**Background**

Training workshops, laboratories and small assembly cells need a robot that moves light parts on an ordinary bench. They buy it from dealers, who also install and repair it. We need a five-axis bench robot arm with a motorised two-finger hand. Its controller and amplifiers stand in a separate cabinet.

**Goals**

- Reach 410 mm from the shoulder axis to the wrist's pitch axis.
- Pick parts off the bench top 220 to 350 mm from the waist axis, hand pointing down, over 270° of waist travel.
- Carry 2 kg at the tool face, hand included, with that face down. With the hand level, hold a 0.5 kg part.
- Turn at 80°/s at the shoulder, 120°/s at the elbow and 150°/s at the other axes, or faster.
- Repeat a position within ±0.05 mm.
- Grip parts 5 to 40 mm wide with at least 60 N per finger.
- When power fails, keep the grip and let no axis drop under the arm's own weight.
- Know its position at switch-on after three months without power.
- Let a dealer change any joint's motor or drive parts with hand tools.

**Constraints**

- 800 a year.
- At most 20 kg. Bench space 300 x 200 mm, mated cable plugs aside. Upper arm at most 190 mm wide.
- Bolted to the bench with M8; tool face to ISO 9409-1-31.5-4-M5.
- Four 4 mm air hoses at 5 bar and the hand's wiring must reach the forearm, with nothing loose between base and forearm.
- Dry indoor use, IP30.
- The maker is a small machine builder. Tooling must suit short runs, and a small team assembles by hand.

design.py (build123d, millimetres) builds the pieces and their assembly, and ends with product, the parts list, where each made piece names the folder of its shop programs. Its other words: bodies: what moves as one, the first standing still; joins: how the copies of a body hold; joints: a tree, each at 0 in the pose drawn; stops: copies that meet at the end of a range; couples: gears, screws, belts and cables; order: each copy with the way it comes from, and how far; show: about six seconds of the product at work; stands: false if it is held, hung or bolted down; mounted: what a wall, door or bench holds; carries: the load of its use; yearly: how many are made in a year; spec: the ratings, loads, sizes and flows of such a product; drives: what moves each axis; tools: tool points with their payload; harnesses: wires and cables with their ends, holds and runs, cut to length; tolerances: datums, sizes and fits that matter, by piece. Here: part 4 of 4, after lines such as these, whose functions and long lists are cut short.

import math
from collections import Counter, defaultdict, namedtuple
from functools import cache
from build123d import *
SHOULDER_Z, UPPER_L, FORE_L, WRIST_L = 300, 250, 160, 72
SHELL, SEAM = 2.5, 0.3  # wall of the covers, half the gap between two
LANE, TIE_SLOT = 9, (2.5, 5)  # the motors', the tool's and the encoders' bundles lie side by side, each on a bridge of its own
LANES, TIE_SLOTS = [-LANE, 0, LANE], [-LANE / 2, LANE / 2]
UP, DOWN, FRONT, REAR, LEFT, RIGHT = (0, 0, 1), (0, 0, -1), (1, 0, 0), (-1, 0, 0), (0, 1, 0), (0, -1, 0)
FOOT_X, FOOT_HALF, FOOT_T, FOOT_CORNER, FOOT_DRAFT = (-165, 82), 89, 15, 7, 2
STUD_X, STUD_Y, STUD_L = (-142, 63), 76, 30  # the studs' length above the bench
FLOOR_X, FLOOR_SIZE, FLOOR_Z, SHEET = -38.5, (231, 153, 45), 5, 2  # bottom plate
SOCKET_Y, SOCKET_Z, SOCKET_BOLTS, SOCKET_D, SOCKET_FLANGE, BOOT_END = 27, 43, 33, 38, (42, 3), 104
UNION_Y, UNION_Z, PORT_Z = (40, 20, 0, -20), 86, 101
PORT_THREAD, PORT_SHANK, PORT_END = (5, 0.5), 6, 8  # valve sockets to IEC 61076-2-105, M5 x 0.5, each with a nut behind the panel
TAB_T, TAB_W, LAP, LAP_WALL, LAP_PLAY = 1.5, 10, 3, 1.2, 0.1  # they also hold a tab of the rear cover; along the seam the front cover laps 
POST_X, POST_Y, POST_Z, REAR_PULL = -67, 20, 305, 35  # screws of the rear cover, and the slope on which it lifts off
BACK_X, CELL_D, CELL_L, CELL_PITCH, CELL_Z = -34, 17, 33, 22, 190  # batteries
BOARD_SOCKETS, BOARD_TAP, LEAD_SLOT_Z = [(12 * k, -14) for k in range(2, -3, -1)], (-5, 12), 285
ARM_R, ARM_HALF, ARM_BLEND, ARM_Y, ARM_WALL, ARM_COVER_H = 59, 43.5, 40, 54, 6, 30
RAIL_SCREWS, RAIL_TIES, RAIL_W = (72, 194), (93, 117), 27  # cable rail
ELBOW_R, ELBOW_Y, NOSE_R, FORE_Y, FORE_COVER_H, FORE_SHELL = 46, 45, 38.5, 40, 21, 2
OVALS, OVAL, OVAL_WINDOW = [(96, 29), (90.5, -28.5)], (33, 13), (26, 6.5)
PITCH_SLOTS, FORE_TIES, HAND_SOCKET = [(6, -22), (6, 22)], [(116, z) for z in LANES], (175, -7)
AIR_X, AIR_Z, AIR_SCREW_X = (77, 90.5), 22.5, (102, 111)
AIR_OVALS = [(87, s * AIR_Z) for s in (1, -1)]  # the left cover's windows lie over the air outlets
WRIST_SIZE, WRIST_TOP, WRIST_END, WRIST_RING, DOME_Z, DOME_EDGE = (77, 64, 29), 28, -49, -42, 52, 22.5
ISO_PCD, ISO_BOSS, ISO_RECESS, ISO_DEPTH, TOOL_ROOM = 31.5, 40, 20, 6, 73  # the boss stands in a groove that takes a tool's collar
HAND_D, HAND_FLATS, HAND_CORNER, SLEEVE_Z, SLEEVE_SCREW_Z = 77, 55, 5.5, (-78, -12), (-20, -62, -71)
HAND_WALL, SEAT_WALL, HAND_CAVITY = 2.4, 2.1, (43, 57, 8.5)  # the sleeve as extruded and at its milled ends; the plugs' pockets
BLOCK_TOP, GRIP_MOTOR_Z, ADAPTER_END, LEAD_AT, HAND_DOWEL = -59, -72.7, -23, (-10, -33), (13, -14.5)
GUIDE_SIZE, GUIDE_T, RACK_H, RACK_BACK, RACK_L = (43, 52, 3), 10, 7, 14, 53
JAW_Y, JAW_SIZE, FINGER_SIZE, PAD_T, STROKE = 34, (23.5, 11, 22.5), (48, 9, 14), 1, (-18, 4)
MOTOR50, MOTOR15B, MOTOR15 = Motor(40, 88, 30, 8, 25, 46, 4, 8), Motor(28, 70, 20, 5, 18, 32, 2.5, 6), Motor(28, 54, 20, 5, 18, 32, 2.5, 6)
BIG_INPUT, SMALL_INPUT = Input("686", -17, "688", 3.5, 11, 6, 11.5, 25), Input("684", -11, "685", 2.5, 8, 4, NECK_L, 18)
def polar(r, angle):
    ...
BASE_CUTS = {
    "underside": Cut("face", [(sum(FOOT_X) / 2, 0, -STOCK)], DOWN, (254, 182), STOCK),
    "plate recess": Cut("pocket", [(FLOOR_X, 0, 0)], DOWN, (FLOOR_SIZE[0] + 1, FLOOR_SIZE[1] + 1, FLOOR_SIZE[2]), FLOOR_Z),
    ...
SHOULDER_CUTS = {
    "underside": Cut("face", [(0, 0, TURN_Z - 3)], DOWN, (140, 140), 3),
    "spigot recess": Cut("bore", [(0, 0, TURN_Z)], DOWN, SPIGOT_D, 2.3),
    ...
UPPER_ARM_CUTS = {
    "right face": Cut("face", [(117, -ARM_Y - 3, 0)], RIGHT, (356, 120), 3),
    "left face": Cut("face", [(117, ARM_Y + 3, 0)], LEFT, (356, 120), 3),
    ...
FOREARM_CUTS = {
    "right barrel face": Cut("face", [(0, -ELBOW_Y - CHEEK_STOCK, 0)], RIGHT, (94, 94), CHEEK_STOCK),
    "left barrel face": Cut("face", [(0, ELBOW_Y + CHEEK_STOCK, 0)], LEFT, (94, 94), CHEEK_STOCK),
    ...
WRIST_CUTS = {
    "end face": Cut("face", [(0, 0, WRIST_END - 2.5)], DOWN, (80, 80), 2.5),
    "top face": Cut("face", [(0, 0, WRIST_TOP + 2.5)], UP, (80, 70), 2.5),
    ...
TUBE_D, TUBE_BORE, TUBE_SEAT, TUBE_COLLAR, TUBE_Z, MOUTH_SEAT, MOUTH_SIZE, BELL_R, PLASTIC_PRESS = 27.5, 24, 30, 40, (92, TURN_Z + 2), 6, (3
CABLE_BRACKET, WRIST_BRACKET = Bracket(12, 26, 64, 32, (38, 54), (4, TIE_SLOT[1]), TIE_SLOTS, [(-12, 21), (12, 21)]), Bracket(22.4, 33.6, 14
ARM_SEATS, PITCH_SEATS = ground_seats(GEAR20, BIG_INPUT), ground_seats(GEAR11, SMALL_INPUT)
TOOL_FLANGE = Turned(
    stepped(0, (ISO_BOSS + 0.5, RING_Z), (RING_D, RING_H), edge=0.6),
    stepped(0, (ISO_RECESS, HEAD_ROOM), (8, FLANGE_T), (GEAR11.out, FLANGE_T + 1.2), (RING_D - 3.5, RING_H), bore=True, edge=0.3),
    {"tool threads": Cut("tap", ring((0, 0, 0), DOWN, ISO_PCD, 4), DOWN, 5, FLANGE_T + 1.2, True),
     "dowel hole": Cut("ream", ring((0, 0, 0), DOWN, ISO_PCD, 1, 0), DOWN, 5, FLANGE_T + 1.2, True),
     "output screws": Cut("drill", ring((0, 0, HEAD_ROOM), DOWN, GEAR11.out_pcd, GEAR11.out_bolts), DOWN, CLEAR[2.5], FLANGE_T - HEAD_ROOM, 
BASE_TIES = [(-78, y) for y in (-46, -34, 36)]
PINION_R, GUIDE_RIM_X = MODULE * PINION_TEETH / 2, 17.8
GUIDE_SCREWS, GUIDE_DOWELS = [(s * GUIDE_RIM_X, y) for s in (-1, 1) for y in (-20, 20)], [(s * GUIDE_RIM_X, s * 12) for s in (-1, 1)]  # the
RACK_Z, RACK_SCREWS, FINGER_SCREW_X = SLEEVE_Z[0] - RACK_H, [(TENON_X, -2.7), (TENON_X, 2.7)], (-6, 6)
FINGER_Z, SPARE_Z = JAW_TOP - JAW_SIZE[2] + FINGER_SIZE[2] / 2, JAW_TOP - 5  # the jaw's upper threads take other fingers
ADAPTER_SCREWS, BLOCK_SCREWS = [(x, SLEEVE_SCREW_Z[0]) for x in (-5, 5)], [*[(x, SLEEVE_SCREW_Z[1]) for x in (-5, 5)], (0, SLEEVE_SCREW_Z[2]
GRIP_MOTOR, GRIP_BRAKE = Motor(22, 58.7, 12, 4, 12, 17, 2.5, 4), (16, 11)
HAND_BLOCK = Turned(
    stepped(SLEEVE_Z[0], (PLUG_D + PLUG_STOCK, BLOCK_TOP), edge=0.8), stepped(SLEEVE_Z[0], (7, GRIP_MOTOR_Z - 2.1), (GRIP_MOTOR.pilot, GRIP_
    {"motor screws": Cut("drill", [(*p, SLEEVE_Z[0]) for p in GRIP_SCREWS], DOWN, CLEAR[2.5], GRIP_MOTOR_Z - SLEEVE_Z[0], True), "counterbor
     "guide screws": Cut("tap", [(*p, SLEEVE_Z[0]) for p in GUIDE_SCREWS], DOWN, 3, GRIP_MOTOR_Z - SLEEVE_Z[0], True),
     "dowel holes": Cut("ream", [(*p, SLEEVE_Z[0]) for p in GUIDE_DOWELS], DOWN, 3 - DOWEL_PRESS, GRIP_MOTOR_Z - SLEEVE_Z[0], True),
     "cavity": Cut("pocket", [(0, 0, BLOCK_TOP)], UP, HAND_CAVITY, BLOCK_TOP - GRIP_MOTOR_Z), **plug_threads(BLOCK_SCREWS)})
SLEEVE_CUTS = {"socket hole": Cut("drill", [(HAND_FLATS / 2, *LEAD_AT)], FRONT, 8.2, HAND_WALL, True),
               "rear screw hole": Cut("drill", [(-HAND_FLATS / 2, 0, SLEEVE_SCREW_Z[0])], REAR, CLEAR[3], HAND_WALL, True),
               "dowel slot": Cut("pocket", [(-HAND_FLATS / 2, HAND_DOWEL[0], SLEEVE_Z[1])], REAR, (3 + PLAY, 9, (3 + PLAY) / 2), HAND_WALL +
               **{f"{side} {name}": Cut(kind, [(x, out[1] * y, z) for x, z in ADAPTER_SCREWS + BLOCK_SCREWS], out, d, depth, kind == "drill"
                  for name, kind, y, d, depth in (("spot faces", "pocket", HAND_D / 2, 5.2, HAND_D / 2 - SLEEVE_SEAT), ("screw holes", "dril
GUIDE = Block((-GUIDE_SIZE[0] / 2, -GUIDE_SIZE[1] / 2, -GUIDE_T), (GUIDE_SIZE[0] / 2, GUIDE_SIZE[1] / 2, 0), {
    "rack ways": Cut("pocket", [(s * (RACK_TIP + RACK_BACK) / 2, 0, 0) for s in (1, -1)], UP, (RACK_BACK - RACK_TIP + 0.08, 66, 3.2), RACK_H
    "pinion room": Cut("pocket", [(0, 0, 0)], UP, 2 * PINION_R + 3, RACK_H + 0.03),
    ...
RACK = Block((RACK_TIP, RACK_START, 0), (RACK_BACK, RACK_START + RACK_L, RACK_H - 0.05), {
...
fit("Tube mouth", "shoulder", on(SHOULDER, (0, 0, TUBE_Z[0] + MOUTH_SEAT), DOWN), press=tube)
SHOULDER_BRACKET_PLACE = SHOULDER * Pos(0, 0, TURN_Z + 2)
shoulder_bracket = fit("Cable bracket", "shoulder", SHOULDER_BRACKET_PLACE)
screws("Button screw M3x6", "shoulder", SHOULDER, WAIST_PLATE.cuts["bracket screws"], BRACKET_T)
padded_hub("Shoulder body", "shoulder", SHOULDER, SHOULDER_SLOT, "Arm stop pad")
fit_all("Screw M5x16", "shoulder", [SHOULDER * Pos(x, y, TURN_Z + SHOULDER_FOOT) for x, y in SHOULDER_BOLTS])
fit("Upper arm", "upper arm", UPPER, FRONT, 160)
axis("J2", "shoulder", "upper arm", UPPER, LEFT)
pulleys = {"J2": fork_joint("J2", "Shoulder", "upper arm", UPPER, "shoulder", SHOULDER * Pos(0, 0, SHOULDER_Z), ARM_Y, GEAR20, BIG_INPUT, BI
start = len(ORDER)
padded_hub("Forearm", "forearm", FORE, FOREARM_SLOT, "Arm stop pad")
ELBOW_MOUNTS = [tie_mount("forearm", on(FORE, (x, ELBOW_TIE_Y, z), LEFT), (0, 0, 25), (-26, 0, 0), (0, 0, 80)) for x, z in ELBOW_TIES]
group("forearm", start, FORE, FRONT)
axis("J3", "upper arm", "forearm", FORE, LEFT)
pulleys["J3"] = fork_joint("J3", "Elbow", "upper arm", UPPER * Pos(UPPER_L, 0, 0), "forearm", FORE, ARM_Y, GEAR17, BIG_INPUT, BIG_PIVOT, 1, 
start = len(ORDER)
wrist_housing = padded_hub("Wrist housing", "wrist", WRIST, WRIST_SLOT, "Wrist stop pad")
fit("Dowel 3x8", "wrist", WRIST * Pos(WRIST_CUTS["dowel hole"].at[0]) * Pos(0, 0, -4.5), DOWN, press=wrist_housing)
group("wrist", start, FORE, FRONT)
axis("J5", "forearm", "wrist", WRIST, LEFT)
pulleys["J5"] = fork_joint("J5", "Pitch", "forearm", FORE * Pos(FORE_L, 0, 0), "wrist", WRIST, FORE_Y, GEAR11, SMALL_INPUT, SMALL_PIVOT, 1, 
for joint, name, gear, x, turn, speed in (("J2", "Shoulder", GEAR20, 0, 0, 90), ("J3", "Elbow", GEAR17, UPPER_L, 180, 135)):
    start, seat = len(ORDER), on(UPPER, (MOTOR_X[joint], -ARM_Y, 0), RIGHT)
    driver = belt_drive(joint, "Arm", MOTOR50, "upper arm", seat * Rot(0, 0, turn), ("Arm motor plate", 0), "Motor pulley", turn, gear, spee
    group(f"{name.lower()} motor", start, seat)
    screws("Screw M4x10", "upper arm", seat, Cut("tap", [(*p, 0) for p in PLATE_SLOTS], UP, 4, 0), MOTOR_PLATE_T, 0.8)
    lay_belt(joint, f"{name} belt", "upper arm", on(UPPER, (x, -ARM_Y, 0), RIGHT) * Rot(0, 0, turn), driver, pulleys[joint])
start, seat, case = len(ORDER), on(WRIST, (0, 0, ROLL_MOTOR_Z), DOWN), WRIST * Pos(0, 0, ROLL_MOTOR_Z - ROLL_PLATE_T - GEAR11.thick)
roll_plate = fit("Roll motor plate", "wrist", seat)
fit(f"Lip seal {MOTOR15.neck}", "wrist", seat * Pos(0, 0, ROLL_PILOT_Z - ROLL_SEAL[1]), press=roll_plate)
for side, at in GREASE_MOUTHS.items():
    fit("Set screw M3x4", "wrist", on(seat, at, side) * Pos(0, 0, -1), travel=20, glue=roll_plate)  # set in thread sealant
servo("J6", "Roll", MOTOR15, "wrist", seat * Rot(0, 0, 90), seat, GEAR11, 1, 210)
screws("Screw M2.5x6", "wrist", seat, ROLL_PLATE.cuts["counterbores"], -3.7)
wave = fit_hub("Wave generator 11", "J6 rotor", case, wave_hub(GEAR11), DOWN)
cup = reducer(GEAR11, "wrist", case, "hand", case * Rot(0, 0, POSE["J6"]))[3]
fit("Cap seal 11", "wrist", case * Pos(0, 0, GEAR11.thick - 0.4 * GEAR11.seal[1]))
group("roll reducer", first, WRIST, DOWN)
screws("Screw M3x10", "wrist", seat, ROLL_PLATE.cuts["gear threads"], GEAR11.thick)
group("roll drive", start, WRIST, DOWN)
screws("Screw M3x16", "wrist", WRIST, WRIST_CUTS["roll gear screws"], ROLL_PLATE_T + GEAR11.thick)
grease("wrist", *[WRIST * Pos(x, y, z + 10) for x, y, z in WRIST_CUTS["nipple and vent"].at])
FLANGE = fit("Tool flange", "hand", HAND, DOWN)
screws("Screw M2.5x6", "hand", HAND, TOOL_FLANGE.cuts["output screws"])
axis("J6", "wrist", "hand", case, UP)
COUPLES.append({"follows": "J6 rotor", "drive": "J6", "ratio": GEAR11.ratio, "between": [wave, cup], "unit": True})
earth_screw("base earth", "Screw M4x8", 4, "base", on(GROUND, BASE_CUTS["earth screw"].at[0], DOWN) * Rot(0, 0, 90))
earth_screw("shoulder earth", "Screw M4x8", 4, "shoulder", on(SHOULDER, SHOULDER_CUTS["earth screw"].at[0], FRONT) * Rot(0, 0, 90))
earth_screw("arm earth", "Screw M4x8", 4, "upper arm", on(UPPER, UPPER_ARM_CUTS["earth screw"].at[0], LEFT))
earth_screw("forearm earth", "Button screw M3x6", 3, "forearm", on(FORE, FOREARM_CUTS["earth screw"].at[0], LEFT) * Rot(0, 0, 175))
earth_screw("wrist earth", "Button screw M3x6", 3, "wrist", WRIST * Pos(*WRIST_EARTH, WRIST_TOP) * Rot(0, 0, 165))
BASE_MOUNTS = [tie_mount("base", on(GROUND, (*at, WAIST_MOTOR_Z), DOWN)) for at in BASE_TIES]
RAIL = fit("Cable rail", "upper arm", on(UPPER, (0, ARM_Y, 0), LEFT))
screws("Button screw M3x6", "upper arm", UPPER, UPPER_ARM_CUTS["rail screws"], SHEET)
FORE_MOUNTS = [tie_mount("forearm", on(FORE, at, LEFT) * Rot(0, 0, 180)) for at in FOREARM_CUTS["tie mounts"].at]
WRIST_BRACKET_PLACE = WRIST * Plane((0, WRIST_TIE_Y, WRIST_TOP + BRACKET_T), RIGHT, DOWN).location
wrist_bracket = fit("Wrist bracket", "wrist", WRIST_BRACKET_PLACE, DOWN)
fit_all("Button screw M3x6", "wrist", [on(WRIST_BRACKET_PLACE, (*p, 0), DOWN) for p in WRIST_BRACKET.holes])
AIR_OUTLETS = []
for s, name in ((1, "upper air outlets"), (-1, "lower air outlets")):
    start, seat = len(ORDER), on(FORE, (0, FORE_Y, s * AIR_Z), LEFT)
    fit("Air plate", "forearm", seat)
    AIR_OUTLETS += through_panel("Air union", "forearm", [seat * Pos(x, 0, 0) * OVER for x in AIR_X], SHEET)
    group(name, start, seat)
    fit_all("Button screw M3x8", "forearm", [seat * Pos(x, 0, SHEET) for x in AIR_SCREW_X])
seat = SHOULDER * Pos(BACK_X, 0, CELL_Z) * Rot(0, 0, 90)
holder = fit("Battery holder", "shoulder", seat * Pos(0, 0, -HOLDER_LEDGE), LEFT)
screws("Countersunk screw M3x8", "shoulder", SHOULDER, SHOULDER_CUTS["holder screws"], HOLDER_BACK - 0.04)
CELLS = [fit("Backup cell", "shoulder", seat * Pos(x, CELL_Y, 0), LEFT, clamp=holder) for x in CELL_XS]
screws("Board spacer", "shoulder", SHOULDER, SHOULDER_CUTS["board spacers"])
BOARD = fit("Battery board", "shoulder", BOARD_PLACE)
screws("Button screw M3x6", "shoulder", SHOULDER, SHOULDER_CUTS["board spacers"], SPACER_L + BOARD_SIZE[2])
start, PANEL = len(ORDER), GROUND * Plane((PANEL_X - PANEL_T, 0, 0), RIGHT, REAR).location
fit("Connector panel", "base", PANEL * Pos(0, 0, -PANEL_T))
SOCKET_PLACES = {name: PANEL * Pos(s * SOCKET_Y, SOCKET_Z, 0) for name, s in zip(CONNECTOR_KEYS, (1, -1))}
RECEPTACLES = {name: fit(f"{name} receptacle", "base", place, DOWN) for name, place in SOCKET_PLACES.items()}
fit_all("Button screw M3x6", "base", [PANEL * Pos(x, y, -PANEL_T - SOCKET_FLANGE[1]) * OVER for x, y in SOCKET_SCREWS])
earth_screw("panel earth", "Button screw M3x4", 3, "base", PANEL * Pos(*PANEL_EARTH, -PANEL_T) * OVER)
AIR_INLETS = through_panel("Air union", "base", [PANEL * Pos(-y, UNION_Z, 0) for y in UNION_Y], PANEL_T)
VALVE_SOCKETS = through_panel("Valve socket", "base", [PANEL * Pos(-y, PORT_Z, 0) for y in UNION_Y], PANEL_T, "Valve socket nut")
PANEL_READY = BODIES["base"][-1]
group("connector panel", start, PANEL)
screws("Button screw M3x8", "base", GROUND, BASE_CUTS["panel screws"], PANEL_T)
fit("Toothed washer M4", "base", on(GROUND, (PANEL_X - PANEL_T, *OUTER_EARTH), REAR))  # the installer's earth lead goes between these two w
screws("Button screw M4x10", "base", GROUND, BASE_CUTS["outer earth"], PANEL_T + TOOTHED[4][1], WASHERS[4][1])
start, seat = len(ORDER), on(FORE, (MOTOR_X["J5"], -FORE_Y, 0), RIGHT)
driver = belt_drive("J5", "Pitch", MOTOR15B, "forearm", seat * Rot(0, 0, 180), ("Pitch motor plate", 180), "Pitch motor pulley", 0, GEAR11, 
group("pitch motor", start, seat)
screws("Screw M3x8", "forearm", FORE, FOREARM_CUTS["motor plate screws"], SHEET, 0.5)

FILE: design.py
lay_belt("J5", "Pitch belt", "forearm", on(FORE, (FORE_L, -FORE_Y, 0), RIGHT) * Rot(0, 0, 180), driver, pulleys["J5"])
fit("Bottom plate", "base", GROUND * Pos(0, 0, FLOOR_Z - SHEET), DOWN)  # the waist's motor and belt are reached here, with the robot off its studs
screws("Button screw M3x6", "base", GROUND, BASE_CUTS["plate screws"], SHEET)

# covers
fit("Rear shoulder cover", "shoulder", SHOULDER, (-math.cos(math.radians(REAR_PULL)), 0, math.sin(math.radians(REAR_PULL))))
screws("Button screw M3x8", "shoulder", SHOULDER, SHOULDER_CUTS["post screws"], 2)
fit("Front shoulder cover", "shoulder", SHOULDER, FRONT)  # with the upper arm leaning back
for side in ("left", "right"):
    screws("Button screw M3x10", "shoulder", SHOULDER, SHOULDER_CUTS[f"{side} lug screw"], TAB_T + 2)
screws("Button screw M3x8", "shoulder", SHOULDER, SHOULDER_CUTS["brow screw"], 2)
fit("Wrist cover", "wrist", WRIST * Pos(0, 0, WRIST_TOP))
screws("Screw M3x8", "wrist", WRIST, WRIST_CUTS["cover screws"], 3)
for side, s in (("right", -1), ("left", 1)):
    start, seat = len(ORDER), on(FORE, (0, s * FORE_Y, 0), (0, s, 0))
    cover = fit(f"{side.title()} forearm cover", "forearm", seat)
    for x, z in AIR_OVALS if s > 0 else OVALS:
        fit("Oval blank", "forearm", seat * Pos(x, -s * z, FORE_COVER_H - 0.9), snap=cover)
    if s > 0:
        ARM_SOCKET_PLACE = seat * Pos(HAND_SOCKET[0], -HAND_SOCKET[1], FORE_COVER_H)
        ARM_SOCKET = through_panel("Hand socket", "forearm", [ARM_SOCKET_PLACE], FORE_SHELL)[0]
    group(f"{side} forearm cover", start, seat)
    screws("Screw M3x8", "forearm", FORE, FOREARM_CUTS[f"{side} cover screws"], 3)
    screws("Button screw M3x8", "forearm", FORE, FOREARM_CUTS[f"{side} horn screws"], SHELL)
    fit("Arm cover", "upper arm", on(UPPER, (0, s * ARM_Y, 0), (0, s, 0)))
    screws("Screw M3x8", "upper arm", UPPER, UPPER_ARM_CUTS[f"{side} cover screws"], 3)

# hand
start = len(ORDER)
adapter = fit("Hand adapter", "hand", HAND)
fit("Dowel 5x10", "hand", HAND * Pos(ISO_PCD / 2, 0, -4.5), press=adapter)  # it stays with the hand; the flange's hole is the H7 of ISO 9409-1
fit("Dowel 3x6", "hand", on(HAND, (-HAND_CAVITY[0] / 2, *HAND_DOWEL), REAR), press=adapter)  # the sleeve goes on one way only
group("hand adapter", start, HAND, DOWN)
screws("Screw M5x14", "hand", HAND, TOOL_FLANGE.cuts["tool threads"], 5)
hand_start, HAND_SOCKET_PLACE = len(ORDER), on(HAND, (HAND_FLATS / 2, *LEAD_AT), FRONT)
fit("Hand sleeve", "hand", HAND)
GRIP_SOCKET = through_panel("Hand socket", "hand", [HAND_SOCKET_PLACE], HAND_WALL)[0]
start, seat = len(ORDER), on(HAND, (0, 0, GRIP_MOTOR_Z), DOWN)
block = fit("Hand motor block", "hand", HAND)
for at in GUIDE_DOWELS:
    fit("Dowel 3x8", "hand", on(HAND, (*at, SLEEVE_Z[0] + 4.5), DOWN), press=block)
GRIP_DRIVE = step([copy("Grip motor", "hand", seat), copy("Grip motor shaft", "pinion", seat)], HAND)
screws("Screw M2.5x6", "hand", HAND, HAND_BLOCK.cuts["counterbores"], -2.6)
pinion = fit("Pinion", "pinion", HAND * Pos(0, 0, GRIP_MOTOR_Z - GRIP_MOTOR.reach), DOWN, glue=GRIP_DRIVE[1])  # the flat drives it; retaining compound keeps it in place
per_degree = math.radians(PINION_R)
GRIP_RANGE = [round(-s / per_degree) for s in STROKE[::-1]]
hinge("grip", "hand", "pinion", HAND * Pos(0, 0, GRIP_MOTOR_Z), UP, GRIP_RANGE)
DRIVES.append({"joint": "grip", "by": GRIP_DRIVE, "rated": 0.7, "peak": 1.2, "speed": 168, "brake": True})  # 70 N on each rack
# Both racks are slid into the guide on the bench and drawn out to their stops, which times them; the guide then goes over the pinion along its axis, onto the dowels.
guide_start, JAW_TURNS = len(ORDER), {"right jaw": 0, "left jaw": 180}
JAW_SEATS = {body: HAND * Rot(0, 0, turn) * Pos(0, -JAW_Y, 0) for body, turn in JAW_TURNS.items()}
fit("Rack guide", "hand", HAND * Pos(0, 0, SLEEVE_Z[0]), DOWN)
for body, seat in JAW_SEATS.items():
    first = len(ORDER)
    fit("Jaw", body, seat)
    rack = fit("Rack", body, seat * Pos(0, 0, RACK_Z))
    screws("Screw M2.5x8", body, seat * Pos(0, 0, RACK_Z), RACK.cuts["screw holes"], -RACK.cuts["head recess"].depth)
    group(body, first, seat, RIGHT, 60)
    JOINTS.append({"name": body, "type": "slide", "on": "hand", "moves": body, "at": point(seat, 9, JAW_Y, RACK_Z + 3), "axis": way(seat, LEFT), "range": [-STROKE[1] - 0.05, -STROKE[0] + 0.05]})
    COUPLES.append({"follows": body, "drive": "grip", "ratio": round(per_degree, 6), "between": [rack, pinion]})
rack_stops = fit_all("Button screw M3x6", "hand", [on(HAND, (x, y, SLEEVE_Z[0] - GUIDE_T), DOWN) for x, y, _ in GUIDE.cuts["stop screws"].at])
group("rack guide", guide_start, HAND, DOWN)
screws("Button screw M3x16", "hand", HAND, HAND_BLOCK.cuts["guide screws"], GUIDE_T)
for body, seat in JAW_SEATS.items():
    place = seat * Pos(0, (JAW_SIZE[1] + FINGER_SIZE[1]) / 2, FINGER_Z) * Rot(-90, 0, JAW_TURNS[body])
    finger = fit("Finger", body, place, REAR)
    screws("Screw M3x16", body, seat, JAW.cuts["counterbores"], -3.2)
    fit("Finger pad", body, place * Pos((FINGER.low[0] + FINGER.high[0]) / 2, 0, FINGER.high[2]), travel=20, glue=finger)
STOPS = [{"joint": "grip", "at": at, "between": [f"Rack-{k}", screw]} for k, screw in enumerate(rack_stops, 1) for at in GRIP_RANGE]
group("hand drive", start, HAND, DOWN)
sleeve_screws(BLOCK_SCREWS)
group("hand", hand_start, HAND, DOWN)
sleeve_screws(ADAPTER_SCREWS)
screws("Button screw M3x6", "hand", HAND, SLEEVE_CUTS["rear screw hole"])
HAND_PLUGS = [fit("Hand plug", "forearm", ARM_SOCKET_PLACE), fit("Hand plug", "hand", HAND_SOCKET_PLACE)]

# on the bench
MACHINE_PLUGS = {name: fit(f"{name} plug", "base", place) for name, place in SOCKET_PLACES.items()}
anchors = [GROUND * Pos(x, y, FOOT_T) for x, y, _ in BASE_CUTS["stud holes"].at]
STUDS = fit_all("Anchor stud", "base", [place * Pos(0, 0, STUD_L - FOOT_T) for place in anchors], travel=200)
fit_all("Washer M8", "base", anchors, travel=200)
fit_all("Anchor nut", "base", [place * Pos(0, 0, 1.6) for place in anchors], travel=200)

# ================================================================ wiring
# The controller stands in a cabinet of its own; its stop button drops the amplifiers' contactor, the brake rail and the hand's 24 V.
# Rail or signal     Source in the controller        Volts, amps          Way                             Reaches
# U V W, each axis   servo amplifier of that axis    200 V, 0.8 or 0.4    power cable, CN1, 600 V wires   motors of J1, J2, J3 (50 W), J5, J6 (15 W)
# PE                 earth bar                       -                    power cable, CN1; outer screw   each motor's frame; in AWG20 the panel and every casting, 0.06 ohm to the wrist
# BK+ BK-            brake output of that axis       24 V, 0.3            power cable, CN1                brakes of J1, J2, J3, J5
# GRIP+ GRIP-        bridge of the hand interface    12 V, 0.45           signal cable, CN2, hand lead    grip motor
# H24V H0V           hand interface                  24 V, 0.1            signal cable, CN2, hand lead    the grip motor's brake, which closes without it; a hand's switches
# HC1 to HC4         hand inputs                     24 V, 0.007          signal cable, CN2               hand socket on the forearm, for hands with switches
# GR1 to GR4, V24V   valve outputs                   24 V, 0.05 each      signal cable, CN2               four sockets on the panel, for a valve set on the roof
# 5V 0V, RQ+ RQ-     encoder port of that axis       5 V, 0.1; RS-485     signal cable, CN2               the five encoders, each by two twisted pairs
# FG                 frame of the controller         -                    signal cable, CN2               each encoder's case, and the copper braid that screens the pairs
# VBAT GND           five cells, battery board       3.6 V, 0.2 mA        encoder harness                 the five encoders
# The bridge limits the current, which sets the grip: the fingers run until they meet the work or their stops.
# In CN1 the middle row is all earth, and parts the three rows of 200 V from those of the brakes.
# Three harnesses climb the arm side by side: the motors', the encoders' and the tool's. They have no jackets: across the joints
# their fine wires and hoses lie loose and greased in braid, so that each takes the twist by itself.
# The panel's leads are soldered on the bench. The three are threaded from the upper arm both ways, down the waist with bare crimps, and plug to them in the base.
HARNESSES, PAIRS, TAKEN = [], {}, Counter()
WRIST_BUNDLE_R, SPLAY, EARTH_ROW, LOW_ROWS = 1.7, 0.2, 15, 22  # the thin bundles splay from the rail, away from the hoses
PHASE, THIN, EARTH_WIRE = "AWG26 PTFE flex 600 V", "AWG28 PTFE flex", "AWG20 PTFE flex green-yellow"


def harness(name, after=None):
    HARNESSES.append({"name": name, **({"after": after} if after else {}), "ends": {}, "holds": {}, "runs": [], "wires": [], "cables": []})
    return HARNESSES[-1]


def wire_end(on, by, frame, at=(0, 0, 0), out=UP, row=FRONT, **facts):
    return {"on": on, "by": by, "at": point(frame, *at), "out": way(frame, out), "row": way(frame, row), **facts}


def plug_pair(name, by, body, frame, at, out, of, other, **facts):
    """A plug of one of the arm's harnesses, which comes off along out, and its mate on another."""
    for own, mate, s in ((of, other, 1), (other, of, -1)):
        own["ends"][name] = {"by": by, "body": body, "at": point(frame, *at), "out": way(frame, s * Vector(out)), "row": way(frame, UP if out[0] else FRONT), "mates": f"{mate['name']}.{name}"}
    of["ends"][name].update(facts)
    PAIRS[name] = of


def hold(of, name, frame, at, along, tie=None):
    of["holds"][name] = {**({"tie": tie} if tie else {}), "at": point(frame, *at), "along": way(frame, Vector(along).normalized())}


def tie_down(of, name, mount, radius, along=FRONT):
    hold(of, name, mount[1], (8, 0, 5 + radius), along, mount[0])


def run(start, length, end, frame=GROUND, *through, cover=None):
    via = [start, length, *[point(frame, *p) for p in through], end]
    return {"via": via, "cover": cover} if cover else via


def contact(connector, rows=0):
    """The next free contact of a connector, after those of other rows."""
    TAKEN[connector, rows] += 1
    return str(rows + TAKEN[connector, rows])


def lead(net, socket, pair, to, kind, load, rows=0, cup=None):
    """A wire from a receptacle; unless it stays in the base, it goes on through a plug pair."""
    parting = pair and f"{pair}.{contact(pair)}"
    PANEL_LEADS[socket]["wires"].append([net, f"{socket}.{cup or contact(socket, rows)}", parting or to, kind, load])
    if pair:
        PAIRS[pair]["wires"].append([net, parting, to, kind, load])


POWER, SIGNAL = harness("Power leads", PANEL_READY), harness("Signal leads", PANEL_READY)
ENCODERS, TOOL, ARM = [harness(name, "@connector panel") for name in ("Encoders", "Tool", "Arm")]
PANEL_LEADS, COVER_LEADS = {"CN1": POWER, "CN2": SIGNAL}, harness("Hand socket", ARM_SOCKET)
for (socket, leads), name in zip(PANEL_LEADS.items(), CONNECTOR_KEYS):
    leads["ends"][socket] = wire_end(RECEPTACLES[name], "solder", SOCKET_PLACES[name], (0, 0, -14), DOWN, pins={str(k): point(SOCKET_PLACES[name], *p, -14) for k, p in enumerate(CONTACTS, 1)})
for name, by, at, of, leads in (("motors", "Micro-Fit 2x9", (-108, -54, 52), ARM, POWER), ("brakes", "Micro-Fit 2x3", (-112, -43, 56), ARM, POWER),
                                ("tool", "DF11 2x4", (-112, -28, 58), TOOL, SIGNAL), ("encoders", "DF11 2x11", (-100, 46, 58), ENCODERS, SIGNAL)):
    plug_pair(name, by, "base", GROUND, at, UP, of, leads, fitted_in_place=True)
    leads["ends"][name]["after"] = "@connector panel"
plug_pair("hand", "Micro-Fit 2x4", "forearm", FORE, (147, 52, -22), REAR, TOOL, COVER_LEADS)  # it frees the left forearm cover
COVER_LEADS["ends"]["hand"]["after"] = "@left forearm cover"

ENCODERS["ends"]["battery"] = {"board": BOARD, "ref": "J6"}
FRAME_CUPS = [contact("CN2") for _ in range(3)]  # a solder cup takes two of these fine wires
for k, (joint, (motor, case, parts)) in enumerate(sorted(MOTORS.items())):
    power, encoder, amps, in_arm = f"{joint} power", f"{joint} encoder", 0.8 if motor is MOTOR50 else 0.4, joint != "J1"
    facts = {"keyed": f"sleeve marked {joint}", **{"J1": {"after": "@connector panel"}, "J5": {"after": "Pitch belt-1"}}.get(joint, {})}
    (ARM if in_arm else POWER)["ends"][power] = wire_end(parts["brake" if motor is MOTOR50 else "encoder"], "Micro-Fit 2x3", case, motor_socket(motor, True), DOWN, **facts)
    (ENCODERS if in_arm else SIGNAL)["ends"][encoder] = wire_end(parts["encoder"], "JST GH 7", case, motor_socket(motor, False), DOWN, **facts)
    for pin, (phase, colour) in enumerate(zip("UVW", ("red", "white", "black")), 1):
        lead(f"{joint} {phase}", "CN1", in_arm and "motors", f"{power}.{pin}", f"{PHASE} {colour}", amps)
    lead("PE", "CN1", in_arm and "motors", f"{power}.4", f"{PHASE} green-yellow", 0, EARTH_ROW)
    for net, pin, colour in [("BK+", 5, "yellow"), ("BK-", 6, "blue")] * ("brake" in parts):
        lead(f"{joint} {net}", "CN1", in_arm and "brakes", f"{power}.{pin}", f"{PHASE} {colour}", 0.3, LOW_ROWS)
    for pin, (net, colour, load) in enumerate((("5V", "orange", 0.1), ("0V", "grey", 0.1), (f"{joint} RQ+", "blue", 0.02), (f"{joint} RQ-", "white", 0.02)), 1):
        lead(net, "CN2", in_arm and "encoders", f"{encoder}.{pin}", f"{THIN} twisted pair {colour}", load)
    lead("FG", "CN2", in_arm and "encoders", f"{encoder}.7", f"{THIN} green", 0, cup=FRAME_CUPS[k // 2])
    for net, pin, colour in (("VBAT", 1, "violet"), ("GND", 2, "brown")):
        to = f"{encoder}.{4 + pin}" if in_arm else f"encoders.{contact('encoders')}"
        ENCODERS["wires"].append([net, f"battery.{2 * k + pin}", to, f"{THIN} {colour}", 0.001])
        if not in_arm:
            SIGNAL["wires"].append([net, to, f"{encoder}.{4 + pin}", f"{THIN} {colour}", 0.001])
HAND_CORES = [("GRIP+", "red", 0.45), ("GRIP-", "black", 0.45), ("H24V", "yellow", 0.1), ("H0V", "blue", 0.1), *[(f"HC{k}", "pink", 0.007) for k in range(1, 5)]]
for pin, (net, colour, load) in enumerate(HAND_CORES, 1):
    lead(net, "CN2", "tool", f"hand.{pin}", f"{THIN} {colour}", load)
    COVER_LEADS["wires"].append([net, f"hand.{pin}", f"socket.{pin}", f"AWG26 flex {colour}", load])
for k, (socket, place) in enumerate(zip(VALVE_SOCKETS, PLACES["Valve socket"]), 1):
    SIGNAL["ends"][f"valve {k}"] = wire_end(socket, "solder", place, (0, 0, -PORT_END), DOWN, pitch=2)
    lead(f"GR{k}", "CN2", None, f"valve {k}.1", f"{THIN} white", 0.05)
    SIGNAL["wires"].append(["V24V", f"valve {k - 1}.2" if k > 1 else f"CN2.{contact('CN2')}", f"valve {k}.2", f"{THIN} red", 0.2])
for name, (screw, size, place) in EARTHS.items():
    (POWER if name in ("panel earth", "base earth") else ARM)["ends"][name] = wire_end(screw, f"ring M{size}", place, out=FRONT, row=UP, mm2=1.5)
POWER["ends"]["base earth"]["after"] = "@connector panel"
lead("PE", "CN1", None, "panel earth.1", EARTH_WIRE, 0, EARTH_ROW)
lead("PE", "CN1", "motors", "shoulder earth.1", EARTH_WIRE, 0, EARTH_ROW)
for leads, a, b in ((POWER, "panel", "base"), (ARM, "shoulder", "arm"), (ARM, "arm", "forearm"), (ARM, "forearm", "wrist")):  # both wires share a ring's crimp, so a loosened ring parts no other link from earth
    leads["wires"].append(["PE", f"{a} earth.1", f"{b} earth.1", EARTH_WIRE, 0])
AIR_PLACES, HOSE_Y = PLACES["Air union"], BASE_TIES[1][1]
for k, (inlet, outlet) in enumerate(zip(AIR_INLETS, AIR_OUTLETS)):
    TOOL["ends"][f"air in {k + 1}"] = wire_end(inlet, "fitting", AIR_PLACES[4 + k], (0, 0, -14), DOWN)
    TOOL["ends"][f"air out {k + 1}"] = wire_end(outlet, "fitting", AIR_PLACES[k], (0, 0, 23))
    TOOL["cables"].append({"kind": "PU hose 4x2.5", "d": 4, "from": f"air in {k + 1}", "to": f"air out {k + 1}"})
    x, s = AIR_X[k % 2], 1 if k < 2 else -1
    TOOL["runs"] += [run(f"air in {k + 1}", (108, 90, 72, 55)[k], "base", GROUND, (-116, (UNION_Y[k] + HOSE_Y) / 2, 84)),
                     run("elbow tie", (75, 95)[k % 2], f"air out {k + 1}", FORE, (x - 20, -10 - 8 * (k % 2), s * (AIR_Z - 2)))]

# Lane by lane: a harness, its radius and cover, its lean at the shoulder's tie, and its free lengths across the waist, the shoulder and the elbow.
BUNDLES = [(ARM, 2.9, "grey braid", 0.2, 425, 216, 230), (TOOL, 5.3, "grey braid", 0.1, 440, 212, 246), (ENCODERS, 2.8, "copper braid", -0.1, 390, 234, 242)]
for lane, (of, r, braid, lean, waist, shoulder, elbow) in enumerate(BUNDLES):
    side, y, (low, high) = LANES[lane], BASE_TIES[lane][1], CABLE_BRACKET.ties
    tie_down(of, "base tie", BASE_MOUNTS[lane], r)
    hold(of, "waist tie", SHOULDER_BRACKET_PLACE, (-side, CABLE_BRACKET.y - r, low), UP, shoulder_bracket)
    hold(of, "shoulder tie", SHOULDER_BRACKET_PLACE, (-1.1 * side, CABLE_BRACKET.y - r, high), (lean, 0, 1), shoulder_bracket)
    arm_ties = ["rear arm tie"] if of is TOOL else ["rear arm tie", "front arm tie"]
    for name, x, s in zip(arm_ties, RAIL_TIES, (-1, 1)):
        hold(of, name, UPPER, (x, ARM_Y + SHEET + r + 0.3, 1.1 * side), (1, 0, s * SPLAY * side / LANE), RAIL)
    tie_down(of, "elbow tie", ELBOW_MOUNTS[lane], r)
    of["runs"] += [run("base tie", waist, "waist tie", GROUND, (0, 1.1 * y, 78), (44, 0.9 * y, 60), (54, 0.4 * y + side, 30), (30 - side, 0.1 * y + 1.5 * side, 14), (3 - side, side, 38), (-side, 0, TUBE_Z[0]), cover=braid),
                   run("waist tie", high - low + 0.1, "shoulder tie", cover=braid),
                   run("shoulder tie", shoulder, arm_ties[0], UPPER, (0, 32, side), (2, 56, 1.2 * side), (28, 71, 2 * side), cover=braid),
                   run(arm_ties[-1], elbow, "elbow tie", UPPER, (UPPER_L - 70, 68, 2 * side), (UPPER_L - 28, 72, 2 * side), (UPPER_L - 2, 56, 1.2 * side), (UPPER_L, 32, side), cover=braid)]
    if of is not TOOL:
        hold(of, "arm", UPPER, (sum(RAIL_TIES) / 2, ARM_Y + SHEET + r + 0.3, side), FRONT)
        of["runs"] += [run(arm_ties[0], 12, "arm", cover=braid), run("arm", 12, arm_ties[1], cover=braid)]
for of, mount, s, braid in ((ARM, FORE_MOUNTS[1], -1, "grey braid"), (ENCODERS, FORE_MOUNTS[2], 1, "copper braid")):
    hold(of, "forearm", FORE, (91, 49, 4 + 5 * s), FRONT)
    tie_down(of, "forearm tie", mount, WRIST_BUNDLE_R, REAR)
    hold(of, "wrist tie", WRIST_BRACKET_PLACE, (s * WRIST_BUNDLE_R, WRIST_BRACKET.y - WRIST_BUNDLE_R, *WRIST_BRACKET.ties), DOWN, wrist_bracket)
    of["runs"] += [run("elbow tie", 100, "forearm", FORE, (54, 20, 5 * s), (61, 42, 5 * s), (75, 50, 2 + 5 * s), cover=braid),
                   run("forearm", 17.5, "forearm tie"),
                   run("forearm tie", 115, "wrist tie", FORE, (FORE_L - 16, 55, 2 + 3 * s), (FORE_L, 42, 2 * s), (FORE_L, 28, 2 * s), cover=braid)]
hold(ARM, "base", BASE_MOUNTS[0][1], (-10, 0, 8), FRONT)
hold(TOOL, "base", BASE_MOUNTS[1][1], (-10, 0, 10.3), FRONT)
tie_down(TOOL, "forearm tie", FORE_MOUNTS[0], WRIST_BUNDLE_R, REAR)
hold(SIGNAL, "floor", GROUND, (-112, 26, 32), (1, 0, -1))
hold(SIGNAL, "valves", GROUND, (-126, 12, 96), UP)
POWER["runs"] += [run("CN1", 66, "motors", GROUND, (-120, -42, 28), (-110, -53, 28)), run("CN1", 52, "brakes", GROUND, (-118, -38, 33)), run("CN1", 78, "J1 power", GROUND, (-115, -22, 22), (-98, -13, 11)),
                  run("CN1", 50, "panel earth"), run("panel earth", 95, "base earth", GROUND, (-135, -22, 72), (-120, -4, 74), (-118, 8, 95))]
SIGNAL["runs"] += [run("CN2", 30, "floor"), run("floor", 46, "encoders"), run("CN2", 88, "tool", GROUND, (-116, 6, 38), (-112, -20, 34)), run("floor", 48, "J1 encoder", GROUND, (-94, 14, 9)), run("CN2", 65, "valves", GROUND, (-124, 20, 62)),
                   *[run("valves", length, f"valve {k}") for k, length in enumerate((39, 25, 27, 45), 1)]]
ARM["runs"] += [run("motors", 40, "base"), run("brakes", 38, "base"), run("base", 18, "base tie", cover="tape"),
                run("shoulder tie", 85, "shoulder earth", SHOULDER, (16, -2, 250), (31, -5, 236)), run("arm", 50, "arm earth", UPPER, (92, ARM_Y + 6, -22)),
                *[run("arm", length, plug, UPPER, (112, ARM_Y + 4, -20), (x, ARM_Y - 10, -12), (x, ARM_Y - 8, 14), cover="sleeve") for plug, length, x in (("J2 power", 100, 106), ("J3 power", 115, 136))],
                run("forearm", 24, "J5 power"), run("forearm", 34, "forearm earth"),
                run("wrist tie", 38, "J6 power", WRIST, (-13, 6, 39)), run("wrist tie", 50, "wrist earth", WRIST, (-8, 15, 34))]
ENCODERS["runs"] += [run("encoders", 46, "base tie", cover="copper braid"),
                     run("shoulder tie", 120, "battery", SHOULDER, (-16, -BOARD_TAP[0], LEAD_SLOT_Z - 6), (-48, -BOARD_TAP[0], LEAD_SLOT_Z)),
                     *[run("arm", length, plug, UPPER, (x, ARM_Y + 6, 19), cover="copper braid") for plug, length, x in (("J2 encoder", 65, 122), ("J3 encoder", 95, 118))],
                     run("forearm", 22, "J5 encoder"), run("wrist tie", 52, "J6 encoder", WRIST, (-6, 9, 40))]
TOOL["runs"] += [run("tool", 45, "base"), run("base", 18, "base tie", cover="tape"),
                 run("elbow tie", 118, "forearm tie", FORE, (54, 20, 0), (61, 42, -8), (80, 52, -12)), run("forearm tie", 38, "hand")]

for k, (cell, place) in enumerate(zip(CELLS, PLACES["Backup cell"]), 1):
    harness(f"Cell {k}", BOARD).update(runs=[["cell", (25, 28, 35)[abs(k - 3)], "board"]],
                                       ends={"cell": wire_end(cell, "lead", place, (0, 4, CELL_L), pitch=2), "board": {"board": BOARD, "ref": f"J{k}", "keyed": "any cell may take any socket"}},
                                       wires=[[f"CELL{k}", "cell.1", "board.1", "AWG26 red", 0.001], ["GND", "cell.2", "board.2", "AWG26 black", 0.001]])
COVER_LEADS["ends"]["socket"] = wire_end(ARM_SOCKET, "solder", ARM_SOCKET_PLACE, (0, 0, -7), DOWN, pins={str(k + 1): point(ARM_SOCKET_PLACE, *polar(2.4, 45 * k), -7) for k in range(8)})
COVER_LEADS["runs"].append(run("hand", 45, "socket"))
harness("Grip motor", GRIP_SOCKET).update(runs=[run("socket", 42, "motor", HAND, (14, -18, -30), (6, -24, -22))],
                                          ends={"socket": wire_end(GRIP_SOCKET, "solder", HAND_SOCKET_PLACE, (0, 0, -7), DOWN, pitch=1.6),
                                                "motor": wire_end(GRIP_DRIVE[0], "solder", PLACES["Grip motor"][0], GRIP_TAGS, LEFT, FRONT, pitch=3, after="@hand drive")},
                                          wires=[[net, f"socket.{pin}", f"motor.{pin}", f"AWG26 flex {colour}", load] for pin, (net, colour, load) in enumerate(HAND_CORES[:4], 1)])
harness("Hand lead").update(runs=[run("arm", 408, "hand", HAND, (45, 160, 45), (90, 170, 5), (115, 100, -16), (102, 20, -28), cover="spiral")],  # a short coiled lead, drawn as a plain loop of the length that it stretches to
                            ends={name: wire_end(socket, "M8 8", place, (0, 0, 36), drawn=plug) for name, socket, place, plug in zip(("arm", "hand"), (ARM_SOCKET, GRIP_SOCKET), PLACES["Hand plug"], HAND_PLUGS)},
                            cables=[{"kind": "4x0.14 coiled robot cable, black", "d": 4, "from": "arm", "to": "hand", "cores": [[net, str(pin), str(pin), colour, load] for pin, (net, colour, load) in enumerate(HAND_CORES[:4], 1)]}])
for (name, key), length, far in zip(CONNECTOR_KEYS.items(), (280, 222), ((-318, 190, 48), (-296, 200, 46))):
    harness(f"{name} cable").update(runs=[["robot", length, "controller"]],
                                    ends={"robot": wire_end(RECEPTACLES[name], "M40 37", SOCKET_PLACES[name], (0, 0, BOOT_END), drawn=MACHINE_PLUGS[name], keyed=f"second key at {key} degrees"),
                                          "controller": {"by": "open", "at": point(GROUND, *far), "out": [-0.3, -0.95, 0]}},
                                    cables=[{"kind": "ready-made machine cable, black", "d": 18, "from": "robot", "to": "controller", "amps": 0.8}])


def copies(piece):
    shape = MAKERS[piece]()
    return [place * shape for place in PLACES[piece]]


if __name__ == "__main__":
    assembly = Compound(children=[
        *copies("Base"),  # Base
        *copies("Shoulder body"),  # Shoulder body
        *copies("Upper arm"),  # Upper arm
        *copies("Forearm"),  # Forearm
        *copies("Wrist housing"),  # Wrist housing
        *copies("Front shoulder cover"),  # Front shoulder cover
        *copies("Rear shoulder cover"),  # Rear shoulder cover
        *copies("Arm cover"),  # Arm cover
        *copies("Right forearm cover"),  # Right forearm cover
        *copies("Left forearm cover"),  # Left forearm cover
        *copies("Wrist cover"),  # Wrist cover
        *copies("Oval blank"),  # Oval blank
        *copies("Battery holder"),  # Battery holder
        *copies("Battery board"),  # Battery board
        *copies("Waist plate"),  # Waist plate
        *copies("Waist pulley"),  # Waist pulley
        *copies("Cable tube"),  # Cable tube
        *copies("Tube mouth"),  # Tube mouth
        *copies("Stop block"),  # Stop block
        *copies("Shoulder dog"),  # Shoulder dog
        *copies("Elbow dog"),  # Elbow dog
        *copies("Pitch dog"),  # Pitch dog
        *copies("Waist buffer"),  # Waist buffer
        *copies("Arm stop pad"),  # Arm stop pad
        *copies("Wrist stop pad"),  # Wrist stop pad
        *copies("Shoulder cap"),  # Shoulder cap
        *copies("Elbow cap"),  # Elbow cap
        *copies("Pitch cap"),  # Pitch cap
        *copies("Arm input shaft"),  # Arm input shaft
        *copies("Pitch input shaft"),  # Pitch input shaft
        *copies("Arm trunnion"),  # Arm trunnion
        *copies("Wrist trunnion"),  # Wrist trunnion

        *copies("Roll motor plate"),  # Roll motor plate
        *copies("Tool flange"),  # Tool flange
        *copies("Waist motor plate"),  # Waist motor plate
        *copies("Arm motor plate"),  # Arm motor plate
        *copies("Pitch motor plate"),  # Pitch motor plate
        *copies("Bottom plate"),  # Bottom plate
        *copies("Connector panel"),  # Connector panel
        *copies("Air plate"),  # Air plate
        *copies("Cable bracket"),  # Cable bracket
        *copies("Wrist bracket"),  # Wrist bracket
        *copies("Hand adapter"),  # Hand adapter
        *copies("Hand sleeve"),  # Hand sleeve
        *copies("Hand motor block"),  # Hand motor block
        *copies("Rack guide"),  # Rack guide
        *copies("Rack"),  # Rack
        *copies("Pinion"),  # Pinion
        *copies("Jaw"),  # Jaw
        *copies("Finger"),  # Finger
        *copies("Finger pad"),  # Finger pad
        *copies("Cable rail"),  # Cable rail
        *copies("Circular spline 20"),  # Circular spline 20
        *copies("Output bearing 20"),  # Output bearing 20
        *copies("Output flange 20"),  # Output flange 20
        *copies("Flexspline 20"),  # Flexspline 20
        *copies("Wave generator 20"),  # Wave generator 20
        *copies("Cap seal 20"),  # Cap seal 20
        *copies("Circular spline 17"),  # Circular spline 17
        *copies("Output bearing 17"),  # Output bearing 17
        *copies("Output flange 17"),  # Output flange 17
        *copies("Flexspline 17"),  # Flexspline 17
        *copies("Wave generator 17"),  # Wave generator 17
        *copies("Cap seal 17"),  # Cap seal 17
        *copies("Circular spline 11"),  # Circular spline 11
        *copies("Output bearing 11"),  # Output bearing 11
        *copies("Output flange 11"),  # Output flange 11
        *copies("Flexspline 11"),  # Flexspline 11
        *copies("Wave generator 11"),  # Wave generator 11
        *copies("Cap seal 11"),  # Cap seal 11
        *copies("Waist reducer housing"),  # Waist reducer housing
        *copies("Waist reducer output"),  # Waist reducer output
        *copies("Waist reducer input"),  # Waist reducer input
        *copies("Arm motor stator"),  # Arm motor stator
        *copies("Arm motor rotor"),  # Arm motor rotor
        *copies("Arm motor encoder"),  # Arm motor encoder
        *copies("Arm motor brake"),  # Arm motor brake
        *copies("Pitch motor stator"),  # Pitch motor stator
        *copies("Pitch motor rotor"),  # Pitch motor rotor
        *copies("Pitch motor encoder"),  # Pitch motor encoder
        *copies("Pitch motor brake"),  # Pitch motor brake
        *copies("Roll motor stator"),  # Roll motor stator
        *copies("Roll motor rotor"),  # Roll motor rotor
        *copies("Roll motor encoder"),  # Roll motor encoder
        *copies("Shoulder pulley"),  # Shoulder pulley
        *copies("Elbow pulley"),  # Elbow pulley
        *copies("Pitch pulley"),  # Pitch pulley
        *copies("Motor pulley"),  # Motor pulley
        *copies("Pitch motor pulley"),  # Pitch motor pulley
        *copies("Key"),  # Key
        *copies("Waist belt"),  # Waist belt
        *copies("Shoulder belt"),  # Shoulder belt
        *copies("Elbow belt"),  # Elbow belt
        *copies("Pitch belt"),  # Pitch belt
        *copies("Bearing 6808 inner"),  # Bearing 6808 inner
        *copies("Bearing 6808 outer"),  # Bearing 6808 outer
        *copies("Bearing 6804 inner"),  # Bearing 6804 inner
        *copies("Bearing 6804 outer"),  # Bearing 6804 outer
        *copies("Bearing 688 inner"),  # Bearing 688 inner
        *copies("Bearing 688 outer"),  # Bearing 688 outer
        *copies("Bearing 686 inner"),  # Bearing 686 inner
        *copies("Bearing 686 outer"),  # Bearing 686 outer
        *copies("Bearing 685 inner"),  # Bearing 685 inner
        *copies("Bearing 685 outer"),  # Bearing 685 outer
        *copies("Bearing 684 inner"),  # Bearing 684 inner
        *copies("Bearing 684 outer"),  # Bearing 684 outer
        *copies("Lip seal 8"),  # Lip seal 8
        *copies("Lip seal 6"),  # Lip seal 6
        *copies("Lip seal 5"),  # Lip seal 5
        *copies("Screw M2.5x6"),  # Screw M2.5x6
        *copies("Screw M2.5x8"),  # Screw M2.5x8
        *copies("Screw M3x8"),  # Screw M3x8
        *copies("Screw M3x10"),  # Screw M3x10
        *copies("Screw M3x14"),  # Screw M3x14
        *copies("Screw M3x16"),  # Screw M3x16
        *copies("Screw M4x8"),  # Screw M4x8
        *copies("Screw M4x10"),  # Screw M4x10
        *copies("Screw M4x12"),  # Screw M4x12
        *copies("Screw M4x14"),  # Screw M4x14
        *copies("Screw M4x18"),  # Screw M4x18
        *copies("Screw M5x14"),  # Screw M5x14
        *copies("Screw M5x16"),  # Screw M5x16
        *copies("Screw M5x20"),  # Screw M5x20
        *copies("Screw M6x14"),  # Screw M6x14
        *copies("Button screw M3x4"),  # Button screw M3x4
        *copies("Button screw M3x5"),  # Button screw M3x5
        *copies("Button screw M3x6"),  # Button screw M3x6
        *copies("Button screw M3x8"),  # Button screw M3x8
        *copies("Button screw M3x10"),  # Button screw M3x10
        *copies("Button screw M3x16"),  # Button screw M3x16
        *copies("Button screw M4x10"),  # Button screw M4x10
        *copies("Button screw M5x14"),  # Button screw M5x14
        *copies("Countersunk screw M3x8"),  # Countersunk screw M3x8
        *copies("Set screw M2.5x4"),  # Set screw M2.5x4
        *copies("Set screw M3x4"),  # Set screw M3x4
        *copies("Dowel 3x6"),  # Dowel 3x6
        *copies("Dowel 3x8"),  # Dowel 3x8
        *copies("Dowel 5x10"),  # Dowel 5x10
        *copies("Washer M3"),  # Washer M3
        *copies("Washer M4"),  # Washer M4
        *copies("Washer M8"),  # Washer M8
        *copies("Toothed washer M3"),  # Toothed washer M3
        *copies("Toothed washer M4"),  # Toothed washer M4
        *copies("Vent washer"),  # Vent washer
        *copies("Anchor stud"),  # Anchor stud
        *copies("Anchor nut"),  # Anchor nut
        *copies("Grease nipple"),  # Grease nipple
        *copies("Power receptacle"),  # Power receptacle
        *copies("Power plug"),  # Power plug
        *copies("Signal receptacle"),  # Signal receptacle
        *copies("Signal plug"),  # Signal plug
        *copies("Air union"),  # Air union
        *copies("Valve socket"),  # Valve socket
        *copies("Valve socket nut"),  # Valve socket nut
        *copies("Panel nut"),  # Panel nut
        *copies("Hand socket"),  # Hand socket
        *copies("Hand plug"),  # Hand plug
        *copies("Tie mount"),  # Tie mount
        *copies("Board spacer"),  # Board spacer
        *copies("Backup cell"),  # Backup cell
        *copies("Grip motor"),  # Grip motor
        *copies("Grip motor shaft"),  # Grip motor shaft
    ])

product = {
    "name": "Five-axis bench robot arm with two-finger hand",
    "yearly": 800,
    "pieces": PIECES,
    "bodies": dict(BODIES),
    "joins": JOINS,
    "joints": JOINTS,
    "stops": STOPS,  # those of J1, J2, J3 and J5 lie beyond the ranges, which are the controller's
    "couples": COUPLES,
    "drives": DRIVES,
    "tools": [{"on": FLANGE, "at": point(HAND, 0, 0, 0), "payload_kg": 2}],
    "carries": [{"on": [FLANGE], "newtons": 20}],
    "tolerances": {name: {"features": [*[{"at": [-seat.d / 2, 0, (seat.shoulder + seat.end) / 2], "size": seat.fit, "ra": 0.4} for seat in seats],
                                       {"at": [-shaft.seat / 2, 0, (shaft.seat_z + shaft.end) / 2], "size": "h8", "ra": 1.6}]}  # the pulley's seat stays as turned
                   for name, shaft, seats in (("Arm input shaft", BIG_INPUT, ARM_SEATS), ("Pitch input shaft", SMALL_INPUT, PITCH_SEATS))},
    "harnesses": HARNESSES,
    "order": ORDER,
    "stands": False,  # it is bolted down
    "mounted": [BASE, *STUDS],
    "spec": {"grams": 17600, "ip": 30, "mates": [[FLANGE, f"PCD {ISO_PCD}"]],  # arm 17 kg, hand 0.6 kg
             "flows": [{"of": "air", "bar": 5, "in": point(inlet, 0, 0, 21), "out": point(outlet, 0, 0, -12), "bore": 2.5} for outlet, inlet in zip(AIR_PLACES[:4], AIR_PLACES[4:])]},
    "show": [{"move": {"J2": 12, "J5": -12, "grip": GRIP_RANGE[0]}, "seconds": 0.8},
             {"move": {"grip": GRIP_RANGE[1]}, "seconds": 1.5},
             {"move": {"J2": -35, "J3": 25, "J5": -30}, "seconds": 0.9},
             {"move": {"J1": -75, "J6": 90}, "seconds": 0.9},
             {"move": {"J2": 5, "J3": 25, "J5": -30}, "seconds": 0.8},
             {"move": {"grip": GRIP_RANGE[0]}, "seconds": 1.5},
             {"move": {"J1": 0, "J2": 0, "J3": 0, "J5": 0, "J6": 0}, "seconds": 1.1}]}
